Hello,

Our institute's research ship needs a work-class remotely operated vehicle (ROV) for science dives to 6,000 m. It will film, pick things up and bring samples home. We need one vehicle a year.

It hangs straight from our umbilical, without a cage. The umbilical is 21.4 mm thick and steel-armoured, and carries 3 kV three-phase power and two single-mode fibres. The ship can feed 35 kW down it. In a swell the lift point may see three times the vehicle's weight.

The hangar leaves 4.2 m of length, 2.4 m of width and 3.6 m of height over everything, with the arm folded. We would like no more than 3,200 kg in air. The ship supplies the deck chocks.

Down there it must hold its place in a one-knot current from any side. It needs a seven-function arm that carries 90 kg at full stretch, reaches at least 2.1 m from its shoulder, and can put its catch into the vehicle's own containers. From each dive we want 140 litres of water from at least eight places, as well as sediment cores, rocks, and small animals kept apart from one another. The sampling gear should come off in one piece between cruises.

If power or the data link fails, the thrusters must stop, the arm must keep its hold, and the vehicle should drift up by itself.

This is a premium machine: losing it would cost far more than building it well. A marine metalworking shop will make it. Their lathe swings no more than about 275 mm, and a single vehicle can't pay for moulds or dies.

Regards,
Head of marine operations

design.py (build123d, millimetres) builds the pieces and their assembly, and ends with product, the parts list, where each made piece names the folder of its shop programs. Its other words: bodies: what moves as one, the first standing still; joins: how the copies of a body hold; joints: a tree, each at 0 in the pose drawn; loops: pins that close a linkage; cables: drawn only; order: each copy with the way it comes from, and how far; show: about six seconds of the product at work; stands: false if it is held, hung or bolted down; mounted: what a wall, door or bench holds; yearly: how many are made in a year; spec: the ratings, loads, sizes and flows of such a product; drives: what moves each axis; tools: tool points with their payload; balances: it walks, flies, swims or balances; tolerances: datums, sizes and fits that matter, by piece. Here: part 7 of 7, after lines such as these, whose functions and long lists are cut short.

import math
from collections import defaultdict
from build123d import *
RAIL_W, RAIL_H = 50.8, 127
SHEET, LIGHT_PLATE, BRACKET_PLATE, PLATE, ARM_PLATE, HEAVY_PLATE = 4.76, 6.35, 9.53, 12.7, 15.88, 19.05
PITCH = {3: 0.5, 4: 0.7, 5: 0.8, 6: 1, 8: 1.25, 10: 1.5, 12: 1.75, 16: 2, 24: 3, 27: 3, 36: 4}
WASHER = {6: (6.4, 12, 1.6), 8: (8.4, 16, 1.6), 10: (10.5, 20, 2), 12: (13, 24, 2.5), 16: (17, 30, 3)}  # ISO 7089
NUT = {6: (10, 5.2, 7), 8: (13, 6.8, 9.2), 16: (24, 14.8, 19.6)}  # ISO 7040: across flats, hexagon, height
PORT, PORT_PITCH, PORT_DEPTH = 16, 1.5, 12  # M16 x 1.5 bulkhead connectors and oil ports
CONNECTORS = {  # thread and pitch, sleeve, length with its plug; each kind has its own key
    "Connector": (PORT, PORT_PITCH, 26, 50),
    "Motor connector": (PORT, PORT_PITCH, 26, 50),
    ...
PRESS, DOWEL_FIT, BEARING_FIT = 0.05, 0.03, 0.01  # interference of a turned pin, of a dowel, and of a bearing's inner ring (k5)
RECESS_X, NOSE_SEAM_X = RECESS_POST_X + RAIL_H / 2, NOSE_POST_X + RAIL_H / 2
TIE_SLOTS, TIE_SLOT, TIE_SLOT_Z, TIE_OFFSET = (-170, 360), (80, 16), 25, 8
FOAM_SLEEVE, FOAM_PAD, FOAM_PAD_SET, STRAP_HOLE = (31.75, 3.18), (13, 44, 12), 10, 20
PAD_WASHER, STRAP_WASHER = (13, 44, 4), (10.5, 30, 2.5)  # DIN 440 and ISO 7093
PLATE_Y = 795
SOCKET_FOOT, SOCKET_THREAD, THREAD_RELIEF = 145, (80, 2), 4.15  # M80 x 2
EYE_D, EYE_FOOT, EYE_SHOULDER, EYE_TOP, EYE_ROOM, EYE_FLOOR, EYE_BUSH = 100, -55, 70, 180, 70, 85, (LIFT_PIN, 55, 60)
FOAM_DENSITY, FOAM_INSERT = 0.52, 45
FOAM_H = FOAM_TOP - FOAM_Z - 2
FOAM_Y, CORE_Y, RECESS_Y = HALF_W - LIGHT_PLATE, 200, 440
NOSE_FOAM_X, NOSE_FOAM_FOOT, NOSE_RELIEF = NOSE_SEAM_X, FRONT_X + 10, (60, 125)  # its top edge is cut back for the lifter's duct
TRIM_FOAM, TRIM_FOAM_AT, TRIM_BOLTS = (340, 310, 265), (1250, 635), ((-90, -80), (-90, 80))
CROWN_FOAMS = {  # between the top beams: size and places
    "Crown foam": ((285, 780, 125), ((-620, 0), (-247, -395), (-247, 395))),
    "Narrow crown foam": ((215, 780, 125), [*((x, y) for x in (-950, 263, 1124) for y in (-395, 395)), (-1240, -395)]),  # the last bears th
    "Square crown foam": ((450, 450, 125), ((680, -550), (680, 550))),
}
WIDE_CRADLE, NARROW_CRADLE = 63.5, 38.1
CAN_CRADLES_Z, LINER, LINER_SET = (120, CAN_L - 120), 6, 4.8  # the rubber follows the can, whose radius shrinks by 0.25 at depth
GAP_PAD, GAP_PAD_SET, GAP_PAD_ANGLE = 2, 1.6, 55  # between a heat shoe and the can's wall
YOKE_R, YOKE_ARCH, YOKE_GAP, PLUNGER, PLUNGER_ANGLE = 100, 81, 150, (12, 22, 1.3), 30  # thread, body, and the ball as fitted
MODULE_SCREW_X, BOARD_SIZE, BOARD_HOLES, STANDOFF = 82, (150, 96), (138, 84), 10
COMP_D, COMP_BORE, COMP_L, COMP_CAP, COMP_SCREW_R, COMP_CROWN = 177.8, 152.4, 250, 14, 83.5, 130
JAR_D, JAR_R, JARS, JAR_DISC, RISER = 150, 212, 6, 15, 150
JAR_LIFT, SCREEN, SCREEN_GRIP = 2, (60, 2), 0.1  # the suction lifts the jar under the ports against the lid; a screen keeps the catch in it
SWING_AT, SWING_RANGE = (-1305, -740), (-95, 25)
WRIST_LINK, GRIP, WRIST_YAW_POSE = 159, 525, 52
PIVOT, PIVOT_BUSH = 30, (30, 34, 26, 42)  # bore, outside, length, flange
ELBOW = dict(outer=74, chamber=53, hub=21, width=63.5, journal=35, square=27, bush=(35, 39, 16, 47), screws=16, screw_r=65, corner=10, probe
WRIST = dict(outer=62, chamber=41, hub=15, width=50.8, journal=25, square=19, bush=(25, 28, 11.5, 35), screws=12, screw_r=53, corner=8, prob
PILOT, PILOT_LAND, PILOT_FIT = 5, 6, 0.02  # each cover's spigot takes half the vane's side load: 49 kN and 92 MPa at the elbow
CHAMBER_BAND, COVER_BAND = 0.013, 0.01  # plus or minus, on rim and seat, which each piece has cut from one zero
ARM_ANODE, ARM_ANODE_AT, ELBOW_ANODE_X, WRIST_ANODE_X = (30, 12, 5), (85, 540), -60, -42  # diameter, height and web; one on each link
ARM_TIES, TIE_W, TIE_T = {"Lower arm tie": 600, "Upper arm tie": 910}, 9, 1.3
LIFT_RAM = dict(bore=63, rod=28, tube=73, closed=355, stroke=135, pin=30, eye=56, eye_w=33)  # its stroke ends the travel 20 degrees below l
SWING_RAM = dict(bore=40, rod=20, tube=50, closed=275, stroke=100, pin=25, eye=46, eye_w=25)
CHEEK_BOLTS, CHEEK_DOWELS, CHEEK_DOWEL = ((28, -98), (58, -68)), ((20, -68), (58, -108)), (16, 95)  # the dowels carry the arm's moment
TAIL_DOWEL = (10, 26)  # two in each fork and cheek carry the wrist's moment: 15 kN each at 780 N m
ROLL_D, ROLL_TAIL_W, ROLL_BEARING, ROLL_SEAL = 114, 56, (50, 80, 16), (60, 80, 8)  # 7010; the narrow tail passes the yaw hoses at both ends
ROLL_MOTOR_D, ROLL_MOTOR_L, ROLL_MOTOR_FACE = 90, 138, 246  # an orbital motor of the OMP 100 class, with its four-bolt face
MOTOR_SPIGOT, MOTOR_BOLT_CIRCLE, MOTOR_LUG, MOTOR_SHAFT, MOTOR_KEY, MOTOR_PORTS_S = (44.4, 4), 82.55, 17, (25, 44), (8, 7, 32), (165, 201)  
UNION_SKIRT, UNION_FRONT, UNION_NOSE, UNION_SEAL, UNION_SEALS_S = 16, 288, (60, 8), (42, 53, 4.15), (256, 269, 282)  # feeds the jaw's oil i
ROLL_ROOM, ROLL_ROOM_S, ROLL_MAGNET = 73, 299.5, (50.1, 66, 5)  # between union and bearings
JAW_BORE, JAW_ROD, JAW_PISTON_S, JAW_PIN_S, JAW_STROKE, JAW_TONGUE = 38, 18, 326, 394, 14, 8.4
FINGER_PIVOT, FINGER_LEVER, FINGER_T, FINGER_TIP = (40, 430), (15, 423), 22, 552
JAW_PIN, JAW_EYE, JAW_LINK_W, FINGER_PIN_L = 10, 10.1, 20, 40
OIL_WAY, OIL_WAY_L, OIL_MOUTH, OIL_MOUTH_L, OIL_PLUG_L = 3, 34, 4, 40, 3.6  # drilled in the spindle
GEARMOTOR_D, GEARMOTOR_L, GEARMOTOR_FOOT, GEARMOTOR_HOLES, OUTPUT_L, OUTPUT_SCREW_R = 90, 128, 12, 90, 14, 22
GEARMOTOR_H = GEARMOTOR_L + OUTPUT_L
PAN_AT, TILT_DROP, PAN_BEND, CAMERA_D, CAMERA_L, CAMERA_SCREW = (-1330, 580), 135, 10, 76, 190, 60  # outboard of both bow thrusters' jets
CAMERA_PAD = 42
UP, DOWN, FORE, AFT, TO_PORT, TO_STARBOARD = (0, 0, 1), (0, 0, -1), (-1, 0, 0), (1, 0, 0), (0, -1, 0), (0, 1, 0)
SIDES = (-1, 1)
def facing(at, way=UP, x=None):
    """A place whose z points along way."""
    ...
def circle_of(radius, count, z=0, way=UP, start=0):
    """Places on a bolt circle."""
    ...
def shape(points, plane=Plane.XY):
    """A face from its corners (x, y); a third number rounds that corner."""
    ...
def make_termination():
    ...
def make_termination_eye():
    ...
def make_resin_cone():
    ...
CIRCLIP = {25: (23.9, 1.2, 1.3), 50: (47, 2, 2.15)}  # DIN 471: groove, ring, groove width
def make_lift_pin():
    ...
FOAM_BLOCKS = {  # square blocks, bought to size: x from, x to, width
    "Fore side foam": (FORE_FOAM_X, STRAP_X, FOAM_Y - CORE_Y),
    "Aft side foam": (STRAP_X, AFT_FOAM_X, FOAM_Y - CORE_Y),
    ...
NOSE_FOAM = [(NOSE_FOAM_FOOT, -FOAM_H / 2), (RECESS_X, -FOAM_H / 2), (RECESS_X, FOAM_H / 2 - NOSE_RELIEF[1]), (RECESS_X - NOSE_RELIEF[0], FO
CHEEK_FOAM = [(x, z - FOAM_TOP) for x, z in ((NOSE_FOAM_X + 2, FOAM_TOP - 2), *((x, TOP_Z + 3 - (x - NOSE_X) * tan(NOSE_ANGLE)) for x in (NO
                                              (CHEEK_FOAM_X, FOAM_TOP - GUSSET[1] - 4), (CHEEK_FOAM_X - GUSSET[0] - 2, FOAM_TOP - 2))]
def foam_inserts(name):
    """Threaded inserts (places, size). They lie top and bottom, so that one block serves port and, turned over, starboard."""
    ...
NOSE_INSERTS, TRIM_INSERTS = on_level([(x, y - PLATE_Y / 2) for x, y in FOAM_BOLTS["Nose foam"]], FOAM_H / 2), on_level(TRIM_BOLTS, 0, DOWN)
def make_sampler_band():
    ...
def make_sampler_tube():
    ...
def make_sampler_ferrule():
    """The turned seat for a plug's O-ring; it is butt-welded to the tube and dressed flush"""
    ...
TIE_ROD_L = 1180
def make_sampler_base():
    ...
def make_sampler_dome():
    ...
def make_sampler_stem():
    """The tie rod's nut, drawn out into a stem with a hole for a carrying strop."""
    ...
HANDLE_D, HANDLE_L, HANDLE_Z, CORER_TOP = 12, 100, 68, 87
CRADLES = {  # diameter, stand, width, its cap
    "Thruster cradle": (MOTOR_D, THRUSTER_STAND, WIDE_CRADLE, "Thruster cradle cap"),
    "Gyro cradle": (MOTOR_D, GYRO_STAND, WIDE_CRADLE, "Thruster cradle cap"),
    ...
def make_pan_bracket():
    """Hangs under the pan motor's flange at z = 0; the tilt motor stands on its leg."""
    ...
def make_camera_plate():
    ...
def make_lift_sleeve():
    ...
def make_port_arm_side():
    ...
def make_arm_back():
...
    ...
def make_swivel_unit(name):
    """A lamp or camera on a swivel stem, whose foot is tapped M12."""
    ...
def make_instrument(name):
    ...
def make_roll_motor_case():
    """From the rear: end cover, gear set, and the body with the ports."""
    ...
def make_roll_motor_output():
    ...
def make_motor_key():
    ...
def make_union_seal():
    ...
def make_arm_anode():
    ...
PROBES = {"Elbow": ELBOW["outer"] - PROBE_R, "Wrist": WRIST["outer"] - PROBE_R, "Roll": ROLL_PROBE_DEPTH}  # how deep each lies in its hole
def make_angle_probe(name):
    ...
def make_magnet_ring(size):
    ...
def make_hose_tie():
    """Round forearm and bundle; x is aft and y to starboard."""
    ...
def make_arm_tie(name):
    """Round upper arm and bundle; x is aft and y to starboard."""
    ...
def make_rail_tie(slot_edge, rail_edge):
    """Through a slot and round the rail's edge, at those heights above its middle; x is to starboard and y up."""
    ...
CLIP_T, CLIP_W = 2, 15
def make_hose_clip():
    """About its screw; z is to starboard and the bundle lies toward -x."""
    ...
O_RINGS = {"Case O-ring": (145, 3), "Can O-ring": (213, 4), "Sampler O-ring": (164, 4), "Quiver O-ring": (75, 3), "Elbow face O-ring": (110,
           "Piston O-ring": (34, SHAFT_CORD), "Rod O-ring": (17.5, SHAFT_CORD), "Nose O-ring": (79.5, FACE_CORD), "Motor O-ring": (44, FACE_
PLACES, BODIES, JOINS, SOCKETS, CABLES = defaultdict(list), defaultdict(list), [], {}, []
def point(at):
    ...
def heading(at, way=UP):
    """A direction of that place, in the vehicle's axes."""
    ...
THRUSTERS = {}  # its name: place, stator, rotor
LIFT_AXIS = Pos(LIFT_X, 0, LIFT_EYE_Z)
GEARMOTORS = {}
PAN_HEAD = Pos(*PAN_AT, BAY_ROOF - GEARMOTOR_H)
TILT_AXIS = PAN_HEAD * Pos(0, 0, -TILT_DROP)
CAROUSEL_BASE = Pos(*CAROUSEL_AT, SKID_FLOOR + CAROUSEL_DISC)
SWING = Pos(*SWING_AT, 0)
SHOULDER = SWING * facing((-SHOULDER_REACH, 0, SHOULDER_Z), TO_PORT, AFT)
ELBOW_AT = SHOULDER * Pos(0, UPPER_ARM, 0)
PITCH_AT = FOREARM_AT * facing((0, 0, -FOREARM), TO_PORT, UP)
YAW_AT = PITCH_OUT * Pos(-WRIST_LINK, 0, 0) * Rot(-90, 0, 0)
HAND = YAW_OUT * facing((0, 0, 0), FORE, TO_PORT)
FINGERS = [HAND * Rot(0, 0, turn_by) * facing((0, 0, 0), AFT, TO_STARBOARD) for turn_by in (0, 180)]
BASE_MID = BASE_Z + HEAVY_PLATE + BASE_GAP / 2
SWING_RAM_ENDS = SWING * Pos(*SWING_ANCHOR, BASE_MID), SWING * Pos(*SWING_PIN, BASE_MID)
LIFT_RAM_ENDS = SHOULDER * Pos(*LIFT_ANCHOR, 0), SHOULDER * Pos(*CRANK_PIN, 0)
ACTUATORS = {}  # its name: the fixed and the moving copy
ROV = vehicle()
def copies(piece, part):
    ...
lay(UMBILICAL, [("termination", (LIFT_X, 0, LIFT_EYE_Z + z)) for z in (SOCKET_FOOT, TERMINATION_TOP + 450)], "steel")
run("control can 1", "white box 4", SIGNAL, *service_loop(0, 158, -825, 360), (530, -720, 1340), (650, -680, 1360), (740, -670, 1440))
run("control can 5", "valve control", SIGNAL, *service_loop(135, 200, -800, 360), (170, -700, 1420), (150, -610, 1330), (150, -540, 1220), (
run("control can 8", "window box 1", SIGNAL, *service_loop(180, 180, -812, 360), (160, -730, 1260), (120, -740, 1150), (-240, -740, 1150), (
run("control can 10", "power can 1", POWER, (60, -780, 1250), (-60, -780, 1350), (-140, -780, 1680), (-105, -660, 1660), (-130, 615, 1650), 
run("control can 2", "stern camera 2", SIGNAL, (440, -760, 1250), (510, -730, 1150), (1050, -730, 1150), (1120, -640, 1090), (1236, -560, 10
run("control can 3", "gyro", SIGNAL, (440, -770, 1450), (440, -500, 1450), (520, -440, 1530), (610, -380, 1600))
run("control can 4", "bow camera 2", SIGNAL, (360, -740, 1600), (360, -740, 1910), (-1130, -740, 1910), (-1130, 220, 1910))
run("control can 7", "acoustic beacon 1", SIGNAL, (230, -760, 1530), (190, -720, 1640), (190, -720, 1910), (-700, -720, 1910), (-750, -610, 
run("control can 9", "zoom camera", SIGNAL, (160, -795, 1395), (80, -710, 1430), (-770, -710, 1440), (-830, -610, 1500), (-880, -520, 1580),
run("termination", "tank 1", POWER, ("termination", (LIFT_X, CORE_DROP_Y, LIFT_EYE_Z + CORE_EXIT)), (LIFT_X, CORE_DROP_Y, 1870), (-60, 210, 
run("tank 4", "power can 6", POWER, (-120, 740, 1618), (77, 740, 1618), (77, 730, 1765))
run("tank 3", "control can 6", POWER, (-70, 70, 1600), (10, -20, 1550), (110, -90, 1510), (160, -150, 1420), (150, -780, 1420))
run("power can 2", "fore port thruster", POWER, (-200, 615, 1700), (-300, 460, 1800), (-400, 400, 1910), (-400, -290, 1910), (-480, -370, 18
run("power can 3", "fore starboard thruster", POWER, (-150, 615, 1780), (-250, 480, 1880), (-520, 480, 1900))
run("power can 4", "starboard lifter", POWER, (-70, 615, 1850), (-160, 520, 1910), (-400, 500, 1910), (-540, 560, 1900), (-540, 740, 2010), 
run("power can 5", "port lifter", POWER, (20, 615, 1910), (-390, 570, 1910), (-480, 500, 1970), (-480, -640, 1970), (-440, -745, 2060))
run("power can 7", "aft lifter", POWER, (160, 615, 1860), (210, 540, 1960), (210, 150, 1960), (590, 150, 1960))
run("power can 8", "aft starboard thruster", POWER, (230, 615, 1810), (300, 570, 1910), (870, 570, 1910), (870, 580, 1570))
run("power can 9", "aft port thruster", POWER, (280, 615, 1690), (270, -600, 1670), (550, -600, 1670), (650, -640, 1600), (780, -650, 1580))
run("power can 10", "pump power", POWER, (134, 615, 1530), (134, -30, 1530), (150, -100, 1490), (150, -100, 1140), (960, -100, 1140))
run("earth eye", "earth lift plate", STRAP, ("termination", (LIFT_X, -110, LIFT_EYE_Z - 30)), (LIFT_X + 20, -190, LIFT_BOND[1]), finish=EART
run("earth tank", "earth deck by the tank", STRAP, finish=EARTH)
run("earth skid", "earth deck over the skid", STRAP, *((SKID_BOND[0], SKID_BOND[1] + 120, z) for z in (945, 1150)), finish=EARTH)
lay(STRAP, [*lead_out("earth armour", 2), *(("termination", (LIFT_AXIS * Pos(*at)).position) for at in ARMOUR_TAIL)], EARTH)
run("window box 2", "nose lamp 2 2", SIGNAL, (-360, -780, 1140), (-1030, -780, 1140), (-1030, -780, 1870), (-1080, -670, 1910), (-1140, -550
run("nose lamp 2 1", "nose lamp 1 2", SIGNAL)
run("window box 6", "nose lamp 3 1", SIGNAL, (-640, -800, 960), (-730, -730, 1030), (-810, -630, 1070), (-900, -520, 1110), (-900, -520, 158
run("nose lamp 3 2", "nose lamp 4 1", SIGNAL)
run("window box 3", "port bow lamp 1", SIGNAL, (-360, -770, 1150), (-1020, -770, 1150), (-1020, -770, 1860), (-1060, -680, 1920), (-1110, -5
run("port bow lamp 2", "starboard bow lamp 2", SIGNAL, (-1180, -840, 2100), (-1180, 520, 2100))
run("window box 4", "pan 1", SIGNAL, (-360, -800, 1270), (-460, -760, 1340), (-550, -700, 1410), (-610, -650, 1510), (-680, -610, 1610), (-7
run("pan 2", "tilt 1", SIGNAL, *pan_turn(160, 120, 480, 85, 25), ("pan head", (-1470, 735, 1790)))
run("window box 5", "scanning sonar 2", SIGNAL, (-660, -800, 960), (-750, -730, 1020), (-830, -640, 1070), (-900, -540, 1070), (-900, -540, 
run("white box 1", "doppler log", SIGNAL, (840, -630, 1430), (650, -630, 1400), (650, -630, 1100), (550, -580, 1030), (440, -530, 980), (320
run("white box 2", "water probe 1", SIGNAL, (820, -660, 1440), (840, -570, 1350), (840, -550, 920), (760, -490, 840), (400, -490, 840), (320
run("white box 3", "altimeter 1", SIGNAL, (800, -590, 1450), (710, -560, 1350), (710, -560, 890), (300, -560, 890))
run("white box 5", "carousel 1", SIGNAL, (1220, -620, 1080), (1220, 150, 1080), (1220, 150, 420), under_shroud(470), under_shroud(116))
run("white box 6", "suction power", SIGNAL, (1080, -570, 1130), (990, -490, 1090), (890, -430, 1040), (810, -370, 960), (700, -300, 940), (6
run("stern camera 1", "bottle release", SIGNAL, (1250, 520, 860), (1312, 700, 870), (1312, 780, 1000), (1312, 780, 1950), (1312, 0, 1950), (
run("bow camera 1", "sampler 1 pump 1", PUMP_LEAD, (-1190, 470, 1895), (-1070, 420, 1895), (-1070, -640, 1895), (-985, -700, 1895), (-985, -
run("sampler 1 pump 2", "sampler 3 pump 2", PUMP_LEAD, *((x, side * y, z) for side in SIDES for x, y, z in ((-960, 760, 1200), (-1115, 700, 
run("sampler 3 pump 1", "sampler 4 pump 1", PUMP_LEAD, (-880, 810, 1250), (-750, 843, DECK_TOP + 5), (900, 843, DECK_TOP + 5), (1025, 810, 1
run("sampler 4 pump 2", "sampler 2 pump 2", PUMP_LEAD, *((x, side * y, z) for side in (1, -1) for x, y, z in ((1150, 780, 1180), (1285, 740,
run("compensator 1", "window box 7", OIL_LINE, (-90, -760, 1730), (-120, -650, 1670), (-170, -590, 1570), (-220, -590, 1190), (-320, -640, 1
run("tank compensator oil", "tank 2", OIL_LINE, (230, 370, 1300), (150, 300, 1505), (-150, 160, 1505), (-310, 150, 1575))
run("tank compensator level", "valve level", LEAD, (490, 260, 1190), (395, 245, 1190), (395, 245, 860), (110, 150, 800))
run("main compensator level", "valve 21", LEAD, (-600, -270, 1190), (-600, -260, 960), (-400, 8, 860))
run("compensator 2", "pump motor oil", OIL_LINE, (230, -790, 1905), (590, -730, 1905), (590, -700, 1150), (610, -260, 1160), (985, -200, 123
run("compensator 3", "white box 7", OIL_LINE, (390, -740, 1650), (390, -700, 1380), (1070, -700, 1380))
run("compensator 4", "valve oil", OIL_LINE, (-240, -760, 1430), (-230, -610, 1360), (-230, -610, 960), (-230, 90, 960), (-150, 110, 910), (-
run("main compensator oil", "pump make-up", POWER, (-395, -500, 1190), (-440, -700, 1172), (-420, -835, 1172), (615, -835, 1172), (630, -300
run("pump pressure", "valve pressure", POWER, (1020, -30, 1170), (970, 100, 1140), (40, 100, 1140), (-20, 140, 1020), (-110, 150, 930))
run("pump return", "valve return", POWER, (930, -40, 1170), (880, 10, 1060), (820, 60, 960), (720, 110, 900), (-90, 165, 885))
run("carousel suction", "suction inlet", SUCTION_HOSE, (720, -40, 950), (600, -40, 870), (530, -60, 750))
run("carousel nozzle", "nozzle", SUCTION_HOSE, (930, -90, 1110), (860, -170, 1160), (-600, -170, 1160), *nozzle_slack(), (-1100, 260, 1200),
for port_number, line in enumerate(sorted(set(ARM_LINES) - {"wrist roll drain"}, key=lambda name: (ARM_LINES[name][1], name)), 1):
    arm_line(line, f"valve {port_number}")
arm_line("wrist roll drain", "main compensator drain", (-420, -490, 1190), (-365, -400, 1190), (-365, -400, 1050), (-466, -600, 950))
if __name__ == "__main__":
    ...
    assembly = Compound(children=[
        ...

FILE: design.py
        *copies("Elbow bush", make_flanged_bush(*ELBOW["bush"])),  # Elbow bush
        *copies("Elbow angle probe", make_angle_probe("Elbow")),  # Elbow angle probe
        *copies("Hose nipple", make_hose_nipple()),  # Hose nipple
        *copies("Port arm side", make_port_arm_side()),  # Port arm side
        *copies("Lift sleeve", make_lift_sleeve()),  # Lift sleeve
        *copies("Arm back", make_arm_back()),  # Arm back
        *copies("Arm anode", make_arm_anode()),  # Arm anode
        *copies("Hose clip", make_hose_clip()),  # Hose clip
        *copies("Lower arm tie", make_arm_tie("Lower arm tie")),  # Lower arm tie
        *copies("Upper arm tie", make_arm_tie("Upper arm tie")),  # Upper arm tie
        *copies("Elbow fork", make_elbow_fork()),  # Elbow fork
        *copies("Elbow magnet ring", make_magnet_ring(ELBOW)),  # Elbow magnet ring
        *copies("Forearm clevis", make_forearm_clevis()),  # Forearm clevis
        *copies("Forearm tube", make_forearm_tube()),  # Forearm tube
        *copies("Forearm head", make_forearm_head()),  # Forearm head
        *copies("Forearm cap", make_forearm_cap()),  # Forearm cap
        *copies("Hose tie", make_hose_tie()),  # Hose tie
        *copies("Wrist chamber", make_wrist_chamber()),  # Wrist chamber
        *copies("Wrist abutment energiser", make_wrist_abutment_energiser()),  # Wrist abutment energiser
        *copies("Wrist abutment seal", make_wrist_abutment_seal()),  # Wrist abutment seal
        *copies("Wrist vane shaft", make_wrist_vane_shaft()),  # Wrist vane shaft
        *copies("Wrist vane", make_wrist_vane()),  # Wrist vane
        *copies("Wrist vane energiser", make_wrist_vane_energiser()),  # Wrist vane energiser
        *copies("Wrist vane seal", make_wrist_vane_seal()),  # Wrist vane seal
        *copies("Wrist hub seal", make_hub_seal(WRIST)),  # Wrist hub seal
        *copies("Wrist face O-ring", make_o_ring(*O_RINGS["Wrist face O-ring"])),  # Wrist face O-ring
        *copies("Wrist cover", make_wrist_cover()),  # Wrist cover
        *copies("Wrist bush", make_flanged_bush(*WRIST["bush"])),  # Wrist bush
        *copies("Wrist angle probe", make_angle_probe("Wrist")),  # Wrist angle probe
        *copies("Wrist tapped cover", make_wrist_tapped_cover()),  # Wrist tapped cover
        *copies("Wrist dowel", make_pin(*TAIL_DOWEL)),  # Wrist dowel
        *copies("Wrist fork", make_wrist_fork()),  # Wrist fork
        *copies("Wrist magnet ring", make_magnet_ring(WRIST)),  # Wrist magnet ring
        *copies("Roll housing", make_roll_housing()),  # Roll housing
        *copies("Roll motor case", make_roll_motor_case()),  # Roll motor case
        *copies("Roll motor output", make_roll_motor_output()),  # Roll motor output
        *copies("Motor O-ring", make_o_ring(*O_RINGS["Motor O-ring"])),  # Motor O-ring
        *copies("Motor key", make_motor_key()),  # Motor key
        *copies("Union block", make_union_block()),  # Union block
        *copies("Union seal", make_union_seal()),  # Union seal
        *copies("Union O-ring", make_o_ring(*O_RINGS["Union O-ring"])),  # Union O-ring
        *copies("Roll bearing housing", make_roll_bearing_housing()),  # Roll bearing housing
        *copies("Roll angle probe", make_angle_probe("Roll")),  # Roll angle probe
        *copies("Roll magnet ring", make_ring(*ROLL_MAGNET)),  # Roll magnet ring
        *copies("Wrist spindle", make_wrist_spindle()),  # Wrist spindle
        *copies("Wide oil plug", make_pin(OIL_MOUTH + DOWEL_FIT, OIL_PLUG_L)),  # Wide oil plug
        *copies("Roll nose ring", make_roll_nose_ring()),  # Roll nose ring
        *copies("Lip seal", make_lip_seal()),  # Lip seal
        *copies("Nose O-ring", make_o_ring(*O_RINGS["Nose O-ring"])),  # Nose O-ring
        *copies("Roll bearing inner ring", make_inner_ring(ROLL_BEARING)),  # Roll bearing inner ring
        *copies("Roll bearing outer ring", make_outer_ring(ROLL_BEARING)),  # Roll bearing outer ring
        *copies("Circlip 50", make_shaft_circlip(50)),  # Circlip 50
        *copies("Jaw piston", make_jaw_piston()),  # Jaw piston
        *copies("Piston O-ring", make_o_ring(*O_RINGS["Piston O-ring"])),  # Piston O-ring
        *copies("Jaw gland", make_jaw_gland()),  # Jaw gland
        *copies("Rod O-ring", make_o_ring(*O_RINGS["Rod O-ring"])),  # Rod O-ring
        *copies("Palm", make_palm()),  # Palm
        *copies("Finger", make_finger()),  # Finger
        *copies("Jaw pin", make_pin(JAW_PIN, FINGER_T)),  # Jaw pin
        *copies("Jaw link", make_jaw_link()),  # Jaw link
        *copies("Finger pin", make_pin(JAW_PIN, FINGER_PIN_L)),  # Finger pin
        *copies("Washer M16", make_ring(*WASHER[16])),  # Washer M16
        *copies("Nose lamp", make_swivel_unit("Nose lamp")),  # Nose lamp
        *copies("Strobe", make_instrument("Strobe")),  # Strobe
        *copies("Acoustic beacon", make_instrument("Acoustic beacon")),  # Acoustic beacon
        *copies("Scanning sonar", make_instrument("Scanning sonar")),  # Scanning sonar
        *copies("Pan bracket", make_pan_bracket()),  # Pan bracket
        *copies("Camera plate", make_camera_plate()),  # Camera plate
        *copies("Zoom camera", make_zoom_camera()),  # Zoom camera
        *copies("Lock nut M8", make_lock_nut(8)),  # Lock nut M8
        *copies("Sampler base", make_sampler_base()),  # Sampler base
        *copies("Sampler O-ring", make_o_ring(*O_RINGS["Sampler O-ring"])),  # Sampler O-ring
        *copies("Tie rod", make_tie_rod()),  # Tie rod
        *copies("Sampler tube", make_sampler_tube()),  # Sampler tube
        *copies("Sampler ferrule", make_sampler_ferrule()),  # Sampler ferrule
        *copies("Sampler dome", make_sampler_dome()),  # Sampler dome
        *copies("Sampler stem", make_sampler_stem()),  # Sampler stem
        *copies("Sampler band", make_sampler_band()),  # Sampler band
        *copies("Vent valve", make_vent_valve()),  # Vent valve
        *copies("Bleed valve", make_fill_valve()),  # Bleed valve
        *copies("Stem O-ring", make_o_ring(*O_RINGS["Stem O-ring"])),  # Stem O-ring
        *copies("Sampler pump", make_sampler_pump()),  # Sampler pump
        *copies("Drain valve", make_drain_valve()),  # Drain valve
        *copies("Drain valve handle", make_valve_handle()),  # Drain valve handle
        *copies("Termination eye", make_termination_eye()),  # Termination eye
        *copies("Eye bush", make_ring(*EYE_BUSH)),  # Eye bush
        *copies("Termination", make_termination()),  # Termination
        *copies("Resin cone", make_resin_cone()),  # Resin cone
        *copies("Lift pin", make_lift_pin()),  # Lift pin
        *copies("Deck rail tie", make_rail_tie(TIE_SLOT_Z + TIE_SLOT[1] / 2, RAIL_H / 2)),  # Deck rail tie
        *copies("Mid rail tie", make_rail_tie(TIE_SLOT_Z - TIE_SLOT[1] / 2, -RAIL_H / 2)),  # Mid rail tie
        *copies("Screw M3x8", make_screw(3, 8)),  # Screw M3x8
        *copies("Screw M4x16", make_screw(4, 16)),  # Screw M4x16
        *copies("Screw M5x16", make_screw(5, 16)),  # Screw M5x16
        *copies("Screw M5x20", make_screw(5, 20)),  # Screw M5x20
        *copies("Screw M5x25", make_screw(5, 25)),  # Screw M5x25
        *copies("Screw M6x10", make_screw(6, 10)),  # Screw M6x10
        *copies("Screw M6x12", make_screw(6, 12)),  # Screw M6x12
        *copies("Screw M6x16", make_screw(6, 16)),  # Screw M6x16
        *copies("Screw M6x20", make_screw(6, 20)),  # Screw M6x20
        *copies("Screw M6x25", make_screw(6, 25)),  # Screw M6x25
        *copies("Screw M6x30", make_screw(6, 30)),  # Screw M6x30
        *copies("Screw M6x130", make_screw(6, 130)),  # Screw M6x130
        *copies("Screw M8x16", make_screw(8, 16)),  # Screw M8x16
        *copies("Screw M8x20", make_screw(8, 20)),  # Screw M8x20
        *copies("Screw M8x25", make_screw(8, 25)),  # Screw M8x25
        *copies("Screw M8x30", make_screw(8, 30)),  # Screw M8x30
        *copies("Screw M8x35", make_screw(8, 35)),  # Screw M8x35
        *copies("Screw M8x70", make_screw(8, 70)),  # Screw M8x70
        *copies("Screw M8x80", make_screw(8, 80)),  # Screw M8x80
        *copies("Screw M8x120", make_screw(8, 120)),  # Screw M8x120
        *copies("Screw M8x180", make_screw(8, 180)),  # Screw M8x180
        *copies("Screw M10x16", make_screw(10, 16)),  # Screw M10x16
        *copies("Screw M10x25", make_screw(10, 25)),  # Screw M10x25
        *copies("Screw M10x30", make_screw(10, 30)),  # Screw M10x30
        *copies("Screw M10x35", make_screw(10, 35)),  # Screw M10x35
        *copies("Screw M10x40", make_screw(10, 40)),  # Screw M10x40
        *copies("Screw M10x45", make_screw(10, 45)),  # Screw M10x45
        *copies("Screw M10x65", make_screw(10, 65)),  # Screw M10x65
        *copies("Screw M12x35", make_screw(12, 35)),  # Screw M12x35
        *copies("Screw M12x45", make_screw(12, 45)),  # Screw M12x45
        *copies("Screw M12x70", make_screw(12, 70)),  # Screw M12x70
        *copies("Screw M12x80", make_screw(12, 80)),  # Screw M12x80
        *copies("Screw M12x150", make_screw(12, 150)),  # Screw M12x150
        *copies("Screw M12x180", make_screw(12, 180)),  # Screw M12x180
        *copies("Screw M16x45", make_screw(16, 45)),  # Screw M16x45
        *copies("Screw M16x150", make_screw(16, 150)),  # Screw M16x150
        *copies("Screw M16x200", make_screw(16, 200)),  # Screw M16x200
    ])


# ================================================================ The product

ALUMINIUM, SOFT_ALUMINIUM, STAINLESS = "aluminium 6061-T6", "aluminium 5052-H32", "stainless steel 316"
TITANIUM = "titanium grade 5"  # Ti-6Al-4V, annealed
HARD_STAINLESS = "stainless steel 17-4PH"  # solution treated and aged to H1025, in which state it bears sea water
WHITE, YELLOW, ORANGE, CREAM, GREY, BLACK = "#f1ede4 paint", "#ffdc1e paint", "#ee5a1e paint", "#e2d3a8 paint", "#8d8a84 paint", "#24262a paint"


def made(material, finish, *names, **words):
    return {name: {"folder": name.lower().replace(" ", "_"), "material": material, "finish": finish, **words} for name in names}


def bought(name, material, finish, grams, threads=(), **words):
    return {"bought": name, "material": material, "finish": finish, "grams": grams, **({"threads": list(threads)} if threads else {}), **words}


def tapped(places, size, depth, pitch=None):
    return [{"male": False, "d": size, "pitch": pitch or PITCH[size], "from": point(at), "to": point(at * Pos(0, 0, -depth))} for at in places]


def stud(size, pitch, length):
    return [{"male": True, "d": size, "pitch": pitch, "from": [0, 0, 0], "to": [0, 0, -length]}]


def socket_thread(male, z0, z1):
    return [{"male": male, "d": SOCKET_THREAD[0], "pitch": SOCKET_THREAD[1], "from": [0, 0, z0], "to": [0, 0, z1]}]


def syntactic(form, volume, inserts=()):
    """Foam that bears 610 bar comes only from its makers, cut to size and coated."""
    text = f"syntactic foam block {form}, {1000 * FOAM_DENSITY:.0f} kg/m3, 6000 m, coated{', with inserts' * bool(inserts)}"
    return bought(text, "epoxy with glass microspheres", YELLOW, round(FOAM_DENSITY * volume / 1000), inserts)


def square_foam(size, inserts=()):
    return syntactic("{:.0f} x {:.0f} x {:.0f}".format(*size), math.prod(size), inserts)


def foam_block(name):
    x0, x1, width = FOAM_BLOCKS[name]
    inserts = [thread for places, size in foam_inserts(name) for thread in tapped(places, size, FOAM_INSERT)]
    return square_foam((x1 - x0, width, FOAM_H), inserts)


MOTOR = "frameless brushless motor 150 x 80, oil-filled, 600 V 3.6 kW, 29 N m at 1200 rpm"
FACE_SEAL = "mechanical face seal 25 x 40, silicon carbide"
GEARMOTOR = "oil-filled subsea gear motor 100:1, 24 V 40 W, 30 N m, absolute feedback"
ROLL_DRIVE = f"orbital hydraulic motor 100 cm3, {ROLL_MOTOR_D} x {ROLL_MOTOR_L}, 190 N m at 140 bar, 175 bar peak, 25 mm keyed shaft, marine coated, its case draining along the shaft"
NISKIN = "Niskin water bottle 12 l, with mounting plates and band clamp"
DRAIN_VALVE = "drain cock M16 x 1.5 with spout, 316"
CONNECTOR_RATINGS = {  # and grams
    "Connector": ("12 pins, 300 V, 60 A in all", 90),
    "Motor connector": ("3 pins 1 kV 25 A, earth and 6 signal pins", 110),
    "Power connector": ("2 pins 1 kV 100 A and earth", 420),
    "Hybrid connector": ("2 pins 1 kV 10 A, earth and 2 single-mode fibres", 380),
    "Inlet connector": ("3 pins 3.6 kV 25 A, earth and 2 single-mode fibres", 1100),
}


def bearing_rings(name, text, grams):
    return {f"{name} inner ring": bought(text, "bearing steel", "steel", round(0.3 * grams)), f"{name} outer ring": bought(text, "bearing steel", "steel", round(0.7 * grams))}


def cylinder_parts(name, size, barrel, ram_rod):
    text = f"subsea hydraulic cylinder {size['bore']}/{size['rod']} x {size['stroke']}, 210 bar, with bronze eye bushes, lock valve and position transducer"
    return {f"{name} cylinder barrel": bought(text, "stainless steel", "stainless steel", barrel), f"{name} cylinder rod": bought(text, "stainless steel", "chrome", ram_rod)}


PIECES = {
    **made(ALUMINIUM, WHITE, "Lamp beam", "Foam sleeve", "Rack boss", "Side thruster mount", "Pedestal beam", "Nose rail", "Gusset", "Lift beam", "Base inner side",
           "Top rail", "Deck rail", "Mid rail", "Front post", "Stern post", "Upper post", "Nose slope", "Nose post", "Cross beam", "Top beam", "Short sleeve", "Long sleeve", "Deck sleeve", "Skid sleeve", "Lift plate", "Thruster mount",
           "Nose plate", "Junction post", "Junction stand", "Sampler bracket", "Sampler shelf", "Sampler seat", "Foam strap", "Rack post", "Rack side rail", "Rack rail", "Bottle bar", "Rack tab",
           "Fore deck plate", "Aft deck plate", "Fore roof plate", "Aft roof plate", "Skid runner", "Skid top rail", "Skid post", "Bow post", "Bow post cap", "Bow rail", "Fore brace", "Aft brace", "Cross brace",
           "Skid cross tube", "Fore floor plate", "Aft floor plate", "Hanger plate", "Pedestal post", "Pedestal inner post", "Pedestal bar", "Pedestal strut", "Pedestal plate", "Shelf rail",
           "Shelf front", "Shelf grating", "Base sole", "Base side", "Base web", "Base top", "Swing hub", "Port cheek", "Starboard cheek", "Forearm tube", "Forearm head", "Forearm cap", "Window frame",
           "White junction box", "Box lid", "Carousel post"),
    "Nose foam": syntactic(f"{RECESS_X - NOSE_FOAM_X:.0f} x {PLATE_Y} x {FOAM_H}, two edges bevelled", shape(NOSE_FOAM).area * PLATE_Y, tapped(NOSE_INSERTS, 12, FOAM_INSERT)),
    "Cheek foam": syntactic(f"{FOAM_Y - PLATE_Y:.0f} thick, cut to outline", shape(CHEEK_FOAM).area * (FOAM_Y - PLATE_Y)),
    "Trim foam": square_foam(TRIM_FOAM, tapped(TRIM_INSERTS, 12, FOAM_INSERT)),
    **{name: foam_block(name) for name in FOAM_BLOCKS},
    **{name: square_foam(size) for name, (size, _) in CROWN_FOAMS.items()},
    **made(ALUMINIUM, "black anodised aluminium", *CRADLES, *dict.fromkeys(cradle[3] for cradle in CRADLES.values()), "Output cone", "Tail housing", "Tail cap", "Camera plate", "Roll housing",
           "Union block", "Roll bearing housing", "Roll nose ring", "Compensator shell", "Spinner", "Corer quiver"),
    **made(ALUMINIUM, BLACK, "Tank floor", "Tank wall", "Tank flange", "Tank lid", "Forearm clevis"),
    **made(ALUMINIUM, "grey anodised aluminium", "Thruster case", "Junction box", "Arm spacer", "Tub leg", "Carousel riser"),
    **made(ALUMINIUM, "aluminium", "Compensator cap", "Sampler base", "Sampler dome", "Heat shoe", "Tray yoke"),
    **made(ALUMINIUM, ORANGE, "Sampler tube", "Sampler ferrule"),
    **made(ALUMINIUM, CREAM, "Port arm side", "Starboard arm side"),
    **made(ALUMINIUM, "#f2b90f paint", "Shoe box"),
    **made(SOFT_ALUMINIUM, "#f2b90f paint", "Shoe fin"),
    **made(SOFT_ALUMINIUM, CREAM, "Arm back"),
    **made(SOFT_ALUMINIUM, "aluminium", "Can tray", "Basket"),
    **made(SOFT_ALUMINIUM, "black anodised aluminium", "Pan bracket"),
    **made(ALUMINIUM, "black anodised aluminium", "Elbow chamber", "Elbow cover", "Wrist chamber", "Wrist cover", "Wrist tapped cover", "Wrist fork"),
    **made(ALUMINIUM, WHITE, "Elbow fork"),
    **made("aluminium A356", GREY, "Propeller"),
    **made(STAINLESS, "stainless steel", "Lift pin", "Sampler band", "Sampler stem", "Thruster shaft", "Palm"),
    **made(STAINLESS, "stainless steel", "Termination", threads=socket_thread(True, SOCKET_FOOT, EYE_TOP + 1 - THREAD_RELIEF)),
    **made(STAINLESS, "stainless steel", "Termination eye", threads=socket_thread(False, EYE_TOP, SOCKET_FOOT + THREAD_RELIEF)),
    **made(HARD_STAINLESS, "stainless steel", "Pivot pin", "Swing anchor pin", "Lift crank pin", "Swing crank pin", "Elbow vane shaft", "Wrist vane shaft", "Elbow vane", "Wrist vane",
           "Wrist spindle", "Jaw piston", "Finger", "Jaw link"),
    **made(TITANIUM, "titanium", "Can tube", "Blank cap", "Connector cap"),
    **made("phosphor bronze", "bronze", "Jaw gland"),
    **made("stainless steel 304", "stainless steel", "Thruster spring", "Compensator spring"),
    **made("acetal (POM)", "black plastic", "Compensator piston", "Tray guide", "Lift sleeve", "Swing sleeve"),
    **made("PVC", "grey plastic", "Corer head", "Suction nozzle"),
    **made("PETG", "#16305e plastic", "Duct"),
    **made("HDPE", "white plastic", "Carousel base"),
    **made("HDPE", "#55585a plastic", "Carousel lid", "Jar hatch", "Jar disc"),
    **made("PP", "#b5a57c plastic", "Tub wall", "Tub floor", "Tub lid"),
    **made("acrylic", "clear", "Box pane", "Carousel shroud", "Corer tube"),
    **made("rubber NBR", "black rubber", "Tank gasket", "Box gasket", "Elbow vane energiser", "Wrist vane energiser", "Elbow abutment energiser", "Wrist abutment energiser", "Corer flap"),
    **made("PTFE", "white plastic", "Elbow vane seal", "Wrist vane seal", "Elbow abutment seal", "Wrist abutment seal"),
    **made("FR4", "green", "Encoder board", "Output board"),
    # Screws are A4-80; those without a lock nut are set with medium thread locker, which no join names
    **{name: {"bought": f"ISO4762 {name.split()[1]}", "finish": "stainless steel"} for name in PLACES if name.startswith("Screw M")},
    **{f"Lock nut M{size}": {"bought": f"ISO7040 M{size}", "finish": "stainless steel"} for size in NUT},
    **{f"Washer M{size}": {"bought": f"ISO7089 M{size}", "finish": "stainless steel"} for size in WASHER},
    "Countersunk screw": {"bought": "ISO10642 M5x16", "finish": "stainless steel"},
    "Tie rod": {"bought": f"ROD M16x{TIE_ROD_L}", "finish": "stainless steel"},
    "Set screw": {"bought": "ISO4026 M6x12", "finish": "stainless steel"},
    **{name: bought(f"hardened dowel pin ISO 8734 {d} x {length}, stainless", "hardened stainless steel", "stainless steel", round(d * d * length / 165, 1))
       for name, (d, length) in (("Jaw pin", (JAW_PIN, FINGER_T)), ("Finger pin", (JAW_PIN, FINGER_PIN_L)), ("Cheek dowel", CHEEK_DOWEL), ("Wrist dowel", TAIL_DOWEL))},
    "Wide oil plug": bought(f"expander plug {OIL_MOUTH} x {OIL_PLUG_L}, 450 bar", "stainless steel", "stainless steel", 0.35),
    "Corer handle": {"bought": f"ISO2338 {HANDLE_D}x{HANDLE_L}", "finish": "stainless steel"},
    "Encoder magnet": {"bought": "MAGNET 6x3"},
    **{name: {"bought": f"ORING {bore}x{cord}"} for name, (bore, cord) in O_RINGS.items()},
    **{f"Circlip {size}": bought(f"shaft circlip DIN 471 {size} x {ring}, groove {groove} x {width}", "stainless spring steel", "stainless steel", round(size**2 / 260, 1)) for size, (groove, ring, width) in CIRCLIP.items()},
    "Bore circlip": bought("bore circlip DIN 472 52 x 2, groove 55 x 2.15", "spring steel", "blackened spring steel", 9),
    **bearing_rings("Thrust bearing", "angular contact ball bearing 7205, 25 x 52 x 15", 130),
    **bearing_rings("Tail bearing", "ball bearing 6204, 20 x 47 x 14", 106),
    **bearing_rings("Roll bearing", "angular contact ball bearing 7010, 50 x 80 x 16", 260),
    **{f"{name} bush": bought("flanged composite bush {} x {} x {}, flange {}".format(*bush), "bronze with PTFE lining", "bronze", grams) for name, bush, grams in (("Pivot", PIVOT_BUSH, 45), ("Elbow", ELBOW["bush"], 36), ("Wrist", WRIST["bush"], 15))},
    "Propeller key": bought("parallel key DIN6885 A 6 x 6 x 28, stainless", "stainless steel", "stainless steel", 8),
    "Stator": bought(MOTOR, "laminated silicon steel", "steel", 4200),
    "Winding head": bought(MOTOR, "copper, potted", "copper", 350),
    "Rotor": bought(MOTOR, "steel with neodymium magnets", "nickel", 4600),
    "Face seal seat": bought(FACE_SEAL, "silicon carbide in a rubber cup", "dark grey plastic", 18),
    "Face seal head": bought(FACE_SEAL, "stainless steel, carbon and rubber", "stainless steel", 60),
    "Lip seal": bought("rotary shaft seal 60 x 80 x 8, pressure type for 5 bar, nbr", "rubber", "black rubber", 35),
    **{f"{name} hub seal": bought(f"rotary seal for shaft and shoulder {size['journal']} x {2 * size['hub']}, 250 bar, polyurethane 95 Shore A", "polyurethane rubber", "#1f5fa8 plastic", 2) for name, size in (("Elbow", ELBOW), ("Wrist", WRIST))},
    "Thruster diaphragm": bought("top-hat diaphragm 100 mm with moulded-in plate, NBR", "rubber NBR", "black rubber", 40),
    "Rolling diaphragm": bought("rolling diaphragm 152 x 136, fabric-reinforced NBR", "rubber NBR", "black rubber", 90),
    **{name: bought(f"subsea bulkhead connector M{size} x {pitch} with keyed plug and locking sleeve, {CONNECTOR_RATINGS[name][0]}, 700 bar", "titanium and neoprene", "#c8203c plastic", CONNECTOR_RATINGS[name][1], stud(size, pitch, PORT_DEPTH))
       for name, (size, pitch, _, _) in CONNECTORS.items()},
    "Foam pad": bought("rubber washer {} x {} x {}, EPDM 70 Shore A".format(*FOAM_PAD), "rubber EPDM", "black rubber", 20),
    "Pad washer": bought("large washer DIN 440 R M12, {1} x {2}, A4".format(*PAD_WASHER), "stainless steel", "stainless steel", 44),
    "Strap washer": bought("large washer ISO 7093 M10, {1} x {2}, A4".format(*STRAP_WASHER), "stainless steel", "stainless steel", 12),
    "Can liner": bought(f"rubber strip {NARROW_CRADLE:.0f} x {LINER}, NBR 60 Shore A, self-adhesive", "rubber NBR", "black rubber", 240),
    "Spring plunger": bought("ball spring plunger M12 x 22, 50 to 95 N over 2.5 mm, with thread lock", "stainless steel", "stainless steel", 13,
                             [{"male": True, "d": PLUNGER[0], "pitch": PITCH[PLUNGER[0]], "from": [0, 0, -PLUNGER[2]], "to": [0, 0, -PLUNGER[2] - PLUNGER[1]]}]),
    "Eye bush": bought("composite bush {} x {} x {}".format(*EYE_BUSH), "bronze with PTFE lining", "bronze", 200),
    "Resin cone": bought("socketing resin for wire rope, poured into the broomed armour", "epoxy", "grey plastic", 190),
    "Sampler pump": bought("oil-filled sampling pump 24 V 30 W, 10 l/min, with RS-485 switch and sprung non-return valve, M16 x 1.5, 6000 m", "titanium", "black plastic", 420, stud(PORT, PORT_PITCH, PORT_DEPTH)),
    "Vent valve": bought("sprung non-return valve M16 x 1.5, opens at 0.2 bar, 316", "stainless steel", "stainless steel", 60, stud(PORT, PORT_PITCH, PORT_DEPTH)),
    "Relief valve": bought("pressure relief valve M16 x 1.5 with vacuum test port, opens at 0.5 bar, tight against 700 bar from outside", "titanium", "titanium", 35, stud(PORT, PORT_PITCH, PORT_DEPTH)),
    "Leak probe": bought("water leak probe with M4 stud", "acetal, stainless steel", "black plastic", 3, stud(4, 0.7, 6)),
    "Oil fitting": bought("hose fitting M16 x 1.5 with bonded seal, 316", "stainless steel", "stainless steel", 65, stud(PORT, PORT_PITCH, PORT_DEPTH)),
    "Hose tail": bought("hose tail M24 for 25 mm hose, 316", "stainless steel", "stainless steel", 150, stud(24, 3, 20)),
    "Hose nipple": bought("hydraulic hose nipple M10 x 1, taper thread, 316", "stainless steel", "stainless steel", 12, stud(10, 1, 7)),
    "Fill valve": bought("oil fill and bleed valve M10 x 1 with cap, taper thread, 316", "stainless steel", "stainless steel", 16, stud(10, 1, 7)),
    "Bleed valve": bought("air bleed screw valve M10 x 1, taper thread, 316", "stainless steel", "stainless steel", 16, stud(10, 1, 7)),
    "Drain valve": bought(DRAIN_VALVE, "stainless steel", "stainless steel", 620, stud(PORT, PORT_PITCH, PORT_DEPTH)),
    "Drain valve handle": bought(DRAIN_VALVE, "plastic", "#e0245a plastic", 20),
    "Gearmotor case": bought(GEARMOTOR, "aluminium", "black anodised aluminium", 2400),
    "Gearmotor output": bought(GEARMOTOR, "stainless steel", "stainless steel", 450, tapped(circle_of(OUTPUT_SCREW_R, 4, GEARMOTOR_H, start=45), 6, OUTPUT_L)),
    "Zoom camera": bought("subsea HD zoom camera with right-angle plug, 24 V 12 W, 6000 m", "titanium, sapphire", "titanium", 2300, tapped([facing((side * CAMERA_SCREW, CAMERA_PAD, 0), TO_STARBOARD) for side in SIDES], 6, 14)),
    **{name: bought(text, "titanium, sapphire", "black anodised aluminium", grams, tapped([facing((0, 0, 0), DOWN)], 12, 28)) for name, text, grams in (
        ("Nose lamp", "subsea LED lamp 24 V 80 W on a 160 mm swivel stem, 6000 m", 1900), ("Bow lamp", "subsea LED lamp 24 V 80 W on a 75 mm swivel stem, 6000 m", 1700),
        ("Bow camera", "subsea colour camera 24 V 5 W on a swivel stem, 6000 m", 1500), ("Stern camera", "subsea low-light camera 24 V 5 W on a swivel stem, 6000 m", 2400))},
    "Scanning sonar": bought("scanning sonar 675 kHz, 24 V 10 W, 6000 m", "titanium", "black plastic", 3400),
    "Altimeter": bought("echo altimeter 200 kHz with depth gauge, 24 V 4 W, 6000 m", "titanium", "#2c3a38 plastic", 5200),
    "Strobe": bought("xenon recovery strobe with its own battery, 6000 m", "aluminium", "grey anodised aluminium", 1900),
    "Acoustic beacon": bought("acoustic positioning transponder, 24 V 10 W, 6000 m", "aluminium", "grey anodised aluminium", 5600),
    "Water probe": bought("conductivity, temperature and depth probe, 24 V 3 W, 7000 m", "titanium", "#93a883 plastic", 3600),
    "Doppler log": bought("Doppler velocity log 600 kHz, 24 V 8 W, 6000 m", "titanium", "#1c3f78 plastic", 9500),
    "Gyro": bought("fibre-optic gyrocompass, 24 V 15 W, 6000 m", "titanium", "#3a3836 paint", 11000),

    "Pump unit": bought("oil-filled motor pump unit 600 V 4 kW, 210 bar, 10 l/min, with filter and relief valve", "aluminium, steel", BLACK, 72000),
    "Suction pump": bought("oil-filled slurp pump 48 V 500 W with its own RS-485 drive, 6000 m", "aluminium", BLACK, 14000),
    "Main compensator": bought("oil compensator 15.8 l, 0.2 bar, with level sensor", "polymer", "black plastic", 24500),
    "Tank compensator": bought("oil compensator 6 l, 0.2 bar, with level sensor", "polymer", "black plastic", 11000),
    "Valve pack": bought("oil-filled servo valve pack, 7 functions with lock valves, 210 bar, the roll's ports relieved at 175 bar, 24 V 30 W", "aluminium", BLACK, 58000),
    "Transformer": bought("three-phase transformer 3 kV, 40 kVA, with rectifier for 600 V DC and fuses, for oil", "silicon steel and copper", "copper", 225000),
    "Twin motor drive": bought("twin brushless motor drive 600 V, 2 x 15 A peak, RS-485", "aluminium", "aluminium", 1500),
    "Contactor": bought("DC contactor 900 V 100 A with fuse, insulation monitor and leak input, 24 V coil", "plastic", "black plastic", 1100),
    "Fibre multiplexer": bought("fibre multiplexer for video, Ethernet and RS-485, with leak input, 24 V 15 W", "aluminium", "aluminium", 600),
    "Converter": bought("DC converter 600 V to 24 V and 48 V, 1500 W, isolated, with fused input and current limits", "aluminium", "aluminium", 1300),
    "Terminal rail": bought("terminal strip, 12 ways, 25 A", "polyamide", "#d8cf5a plastic", 260),
    "Standoff": bought("male-female hexagon standoff M3 x 10 + 4, brass", "brass", "brass", 2, [*stud(3, 0.5, 4), *tapped([Pos(0, 0, STANDOFF)], 3, 7)]),
    "Earth lug": bought("tinned copper tube lug 16 mm2, M8", "copper", "tin", 5),
    "Anode": bought("zinc disc anode 90 mm", "zinc", "zinc", 880),
    "Water bottle": bought(NISKIN, "PVC", "#4b4f54 plastic", 6350),
    "Bottle band": bought(NISKIN, "stainless steel", "stainless steel", 53),
    "Bottle release": bought("six-way lanyard release for water bottles, 24 V 10 W, 6000 m", "titanium, acetal", "black plastic", 1400),
    "Trim weight": bought("lead trim weight 12 kg, coated", "lead", BLACK, 12000),
    "Gap pad": bought(f"thermal gap pad {GAP_PAD} mm, ultra-soft, 3 W/m K, self-adhesive, with a slip film", "silicone", "grey rubber", 80),
    "Jar screen": bought("filter disc {} x {}, 316 mesh in a barbed rim".format(*SCREEN), "stainless steel", "stainless steel", 20),
    "Sample jar": bought("acrylic sample jar 6 l with collar", "acrylic", "clear", 1400),
    **cylinder_parts("Swing", SWING_RAM, 2000, 1300),
    **cylinder_parts("Lift", LIFT_RAM, 5600, 2800),
    "Roll motor case": bought(ROLL_DRIVE, "cast iron and steel", BLACK, 5300, [*tapped(motor_bolts(ROLL_MOTOR_FACE), 10, 15), *tapped(MOTOR_PORTS, 10, 9, pitch=1)]),
    "Roll motor output": bought(ROLL_DRIVE, "steel", "steel", 590),
    "Motor key": bought("parallel key DIN6885 A {} x {} x {}".format(*MOTOR_KEY), "steel", "steel", 13),
    "Union seal": bought("rotary union seal {} x {} x {:.1f}, double acting, 250 bar, polyurethane 95 Shore A".format(*UNION_SEAL), "polyurethane rubber", "#1f5fa8 plastic", 4),
    "Arm anode": bought(f"zinc button anode {ARM_ANODE[0]} x {ARM_ANODE[1]}", "zinc", "zinc", 45),
    "Hose clip": bought(f"hose clip {CLIP_W} wide for a 45 x 25 bundle, one screw, 316", "stainless steel", "stainless steel", 26),
    **{f"{name} angle probe": bought(f"Hall angle probe 8 x {depth + 4:.0f}, potted, 24 V", "stainless steel", "stainless steel", round(depth / 3.5)) for name, depth in PROBES.items()},
    "Roll magnet ring": bought("encoder magnet ring {1} x {0:.0f} x {2}, with index, bonded NdFeB of 0.7 T".format(*ROLL_MAGNET), "NdFeB, epoxy coated", "black plastic", 44),
    **{f"{name} magnet ring": bought(f"encoder magnet ring {size['magnet'][1]} x {size['magnet'][0]} x {size['skin'] + 1.2:.1f}, two poles on its face, {grade}", "NdFeB, epoxy coated", "black plastic", grams)
       for name, size, grade, grams in (("Elbow", ELBOW, "bonded NdFeB of 0.7 T", 116), ("Wrist", WRIST, "N48", 22))},
    "Hose tie": bought(f"cable tie {TIE_W} x 430, nylon", "pa66", "natural white nylon", 5, flexible=True),
    **{name: bought(f"cable tie {TIE_W} x 780, nylon", "pa66", "natural white nylon", 9, flexible=True) for name in ARM_TIES},
    **{f"{rail} tie": bought(f"cable tie {TIE_W} x 300, black nylon", "pa66", "black nylon", 3, flexible=True) for rail in ("Deck rail", "Mid rail")},
}


def joint(name, kind, on, moves, at, axis=UP, travel=None, **words):
    return {"name": name, "type": kind, "on": on, "moves": moves, "at": point(at), "axis": heading(at, axis), **({"range": travel} if travel else {}), **words}


def ram_joints(name, size, ends, on, axis):
    rear, eye = ends
    run = eye.position - rear.position
    slide = [round(size["closed"] - run.length, 1), round(size["closed"] + size["stroke"] - run.length, 1)]
    return [joint(f"{name} cylinder", "hinge", on, f"{name} barrel", Pos(rear.position), axis), joint(f"{name} stroke", "slide", f"{name} barrel", f"{name} rod", Pos(eye.position), tuple(run.normalized()), slide)]


def drive(name, by, rated, peak, speed, brake=True):
    return {"joint": name, "by": list(by), "rated": rated, "peak": peak, "speed": speed, "brake": brake}


def seat_places(size, seat_z, rim_z, band):
    """Rim and seat bear together: the rim under the screws, so that they don't dish the cover, and the seat at the O-ring and across the abutment."""
    return [{"at": [1 - pilot_r(size), 0, seat_z], "place": band}, {"at": [-1 - pilot_r(size), 0, rim_z], "place": band}]


def chamber_tolerances(size):
    half = size["width"] / 2
    return {"datums": [[-1 - pilot_r(size), 0, half + PILOT], [-pilot_r(size), 0, half + PILOT / 2]],
            "features": [place for side in SIDES for place in seat_places(size, side * half, side * (half + PILOT), CHAMBER_BAND)]}


def cover_tolerances(size):
    return {"datums": [[-1 - pilot_r(size), 0, PILOT], [PILOT_FIT / 2 - pilot_r(size), 0, PILOT / 2]], "features": seat_places(size, 0, PILOT, COVER_BAND)}


THRUST_RUN = {name: 1440 for name in THRUSTERS}
COMPENSATOR, ELBOW_PORT = PLACES["Compensator shell"][0], PLACES["Elbow chamber"][0] * vane_ports(ELBOW)[0]

product = {
    "name": "Deep-sea work-class ROV",
    "yearly": 1,
    "pieces": PIECES,
    "bodies": {"frame": [], **{name: members for name, members in BODIES.items() if name != "frame"}},
    "joins": JOINS,
    "tolerances": {
        "Elbow chamber": chamber_tolerances(ELBOW), "Elbow cover": cover_tolerances(ELBOW),
        "Wrist chamber": chamber_tolerances(WRIST), "Wrist cover": cover_tolerances(WRIST), "Wrist tapped cover": cover_tolerances(WRIST),
        # Screwed up first, then drilled and reamed through to the dowels' press size; the outer piece is opened to size and marked to its mate.
        "together": [["Port cheek", "Swing hub"], ["Starboard cheek", "Swing hub"], ["Forearm clevis", "Wrist chamber"], ["Wrist fork", "Wrist chamber"], ["Wrist fork", "Roll housing"]],
    },
    "joints": [
        *(joint(name, "hinge", "frame", f"{name} propeller", at) for name, (at, _, _) in THRUSTERS.items()),
        joint("shoulder swing", "hinge", "frame", "shoulder", SWING * Pos(0, 0, BASE_MID), UP, list(SWING_RANGE)),
        *ram_joints("swing", SWING_RAM, SWING_RAM_ENDS, "frame", UP),
        joint("shoulder lift", "hinge", "shoulder", "upper arm", SHOULDER, UP, [0, 110], after={"elbow": 80}),
        *ram_joints("lift", LIFT_RAM, LIFT_RAM_ENDS, "upper arm", TO_PORT),
        joint("elbow", "hinge", "upper arm", "forearm", ELBOW_AT, DOWN, [0, 160], after={"shoulder lift": 45}),
        joint("wrist pitch", "hinge", "forearm", "wrist", PITCH_AT, UP, [0, 180], after={"elbow": 80}),
        joint("wrist yaw", "hinge", "wrist", "hand", YAW_AT, UP, [WRIST_YAW_POSE - 80, WRIST_YAW_POSE + 80]),
        joint("wrist roll", "hinge", "hand", "palm", HAND * Pos(0, 0, ROLL_BEARING_END)),
        joint("jaw", "slide", "palm", "jaw piston", HAND * Pos(0, 0, JAW_PIN_S), UP, [0, JAW_STROKE]),
        *(joint(f"finger {k}", "hinge", "palm", f"finger {k}", at * Pos(*FINGER_PIVOT, 0)) for k, at in enumerate(FINGERS, 1)),
        *(joint(f"link {k}", "hinge", "jaw piston", f"link {k}", at * Pos(0, JAW_PIN_S, 7)) for k, at in enumerate(FINGERS, 1)),
        joint("camera pan", "hinge", "frame", "pan head", PAN_HEAD, UP, [-150, 150]),
        joint("camera tilt", "hinge", "pan head", "camera", TILT_AXIS * Pos(0, CAMERA_PAD + PLATE, 0), TO_PORT, [-90, 90]),
        joint("carousel", "hinge", "frame", "carousel", CAROUSEL_BASE * Pos(0, 0, RISER + GEARMOTOR_L)),
        joint("termination", "hinge", "frame", "termination", LIFT_AXIS, AFT, slack=True),
    ],
    "loops": [
        {"between": ["swing rod", "shoulder"], "at": point(SWING_RAM_ENDS[1]), "axis": UP},
        {"between": ["lift rod", "shoulder"], "at": point(LIFT_RAM_ENDS[1]), "axis": TO_PORT},
        *({"between": [f"link {k}", f"finger {k}"], "at": point(at * Pos(*FINGER_LEVER, 7)), "axis": heading(at)} for k, at in enumerate(FINGERS, 1)),
    ],
    "drives": [
        *(drive(name, motor, 29, 50, 7200, False) for name, (_, *motor) in THRUSTERS.items()),
        # At 210 bar. The arm's brakes are its lock valves; with the pump off, vanes and roll motor creep under load
        # The cranks give these torques in mid-range. Swing falls to 470 at one end, lift to 1545 upright and 2760 right down, above what the load asks there in water
        drive("shoulder swing", ACTUATORS["swing"], 1030, 1400, 30),
        drive("shoulder lift", ACTUATORS["lift"], 3130, 3890, 30),
        drive("elbow", ACTUATORS["elbow"], 1450, 1570, 30),
        drive("wrist pitch", ACTUATORS["wrist pitch"], 710, 770, 45),
        drive("wrist yaw", ACTUATORS["wrist yaw"], 710, 770, 45),
        drive("wrist roll", ACTUATORS["wrist roll"], 170, 200, 180),  # its ports have relief valves, set to 175 bar
        drive("jaw", ACTUATORS["jaw"], 17000, 18400, 7),  # 2 kN at the grip
        drive("camera pan", GEARMOTORS["pan"], 30, 45, 20, False),
        drive("camera tilt", GEARMOTORS["tilt"], 30, 45, 20, False),
        drive("carousel", GEARMOTORS["carousel"], 30, 45, 20, False),
    ],
    "tools": [{"on": "Palm-1", "at": point(HAND * Pos(0, 0, GRIP)), "payload_kg": 90}],
    # Rails
    #   3 kV, three phases, 8 A   ship's supply > umbilical > termination > inlet connector, tank port 1 > transformer
    #   600 V DC, 60 A, 80 peak   rectifier and fuses > power connectors, tank port 4 and power can port 6 > contactor > four twin drives
    #   600 V DC, 3 A             hybrid connectors, tank port 3 and control can port 6 > converter
    #   24 V, 35 A; 48 V, 11 A    converter > multiplexer and three output boards, each fused at 15 A > junction boxes; 48 V straight to port 1
    #   Fibre                     tank port 1 > tank port 3 > control can port 6 > multiplexer
    #   Earth                     a core in each power cable, to a screw of its own in tank, cans and thrusters
    #                             16 mm2 straps on studs of their own: armour > termination eye > lift plate; tank floor > deck; skid > deck
    # Motors, each on one 15 A channel of a twin drive and a motor connector, with its encoder in the same cable
    #   power can ports 2 to 5    fore port thruster, fore starboard thruster, starboard lifter, port lifter
    #   power can ports 7 to 10   aft lifter, aft starboard thruster, aft port thruster, pump unit
    # Switched by the output boards and read over RS-485 or the multiplexer
    #   control can port 1        board 2: white box > Doppler log, water probe, altimeter, carousel motor, suction pump
    #   control can ports 2 to 4  stern camera > bottle release, gyro, bow camera > four sampler pumps, one at a time, on board 3; port 7 beacon; port 9 zoom camera
    #   control can port 5        board 3: valve pack > 14 hoses to the arm's actuators, 6 leads to its position sensors, and the level sensors of main and tank compensator
    #   control can port 8        window box, on a pair of cores from each board; each lamp takes 3.3 A
    #                             board 1: port nose lamps, pan and tilt motors, sonar; 10.4 A
    #                             board 2: starboard nose lamps; 9 A with the white box
    #                             board 3: bow lamps; 9.2 A with the valve pack and a sampler pump
    # The leak probes go to the contactor's monitor and to the multiplexer, and raise an alarm at the pilot's desk.
    # Stop: the red link from control can port 10 to power can port 1 carries the contactor's coil and the drives' bus. The pilot's stop button, or a lost
    # fibre, drops that coil and the valve pack's supply: thrusters and pump stop, and the lock valves hold the arm. The strobe has its own battery.
    "cables": CABLES,
    "order": ROV.steps,
    "show": [
        {"move": {**THRUST_RUN, "shoulder lift": 36, "elbow": 47, "wrist pitch": 77, "wrist yaw": WRIST_YAW_POSE, "camera pan": 35, "camera tilt": 25}, "seconds": 1.3},
        {"move": {"shoulder swing": -25, "shoulder lift": 73, "elbow": 96, "wrist pitch": 113, "wrist roll": 90, "jaw": JAW_STROKE, "camera tilt": 45}, "seconds": 1.2},
        {"move": {"jaw": 4}, "seconds": 0.4},
        {"move": {"shoulder swing": -46, "shoulder lift": 10, "elbow": 37, "wrist pitch": 84, "wrist yaw": 20, "wrist roll": 180, "camera pan": 60, "carousel": 60}, "seconds": 1.2},
        {"move": {"shoulder swing": -88, "shoulder lift": 9, "elbow": 36, "wrist pitch": 102, "wrist yaw": WRIST_YAW_POSE, "camera pan": 90, "camera tilt": 60}, "seconds": 0.9},
        {"move": {"shoulder lift": 22, "elbow": 35}, "seconds": 0.5},
        {"move": {**{name: 2 * turns for name, turns in THRUST_RUN.items()}, "jaw": JAW_STROKE, "carousel": 120}, "seconds": 0.7},
    ],
    "stands": False,
    "mounted": ["Termination-1"],  # it hangs from its umbilical
    "balances": True,  # it swims
    "spec": {
        "grams": 3200000,  # this one weighs 3,600 kg with its oil
        "watts": 35000, "volts": 3000, "ip": 68,
        "flows": [
            {"of": "oil", "bar": 0.55, "in": point(COMPENSATOR * Pos(0, 0, COMP_L + COMP_CAP + 4)), "out": point(COMPENSATOR * Pos(0, 0, COMP_L - 10)), "bore": 8},
            {"of": "oil", "bar": 210, "in": point(ELBOW_PORT * Pos(0, 0, -10)), "out": point(ELBOW_PORT * Pos(0, 0, -ELBOW_PORT_DEPTH - 2)), "bore": 4},
        ],
    },
}
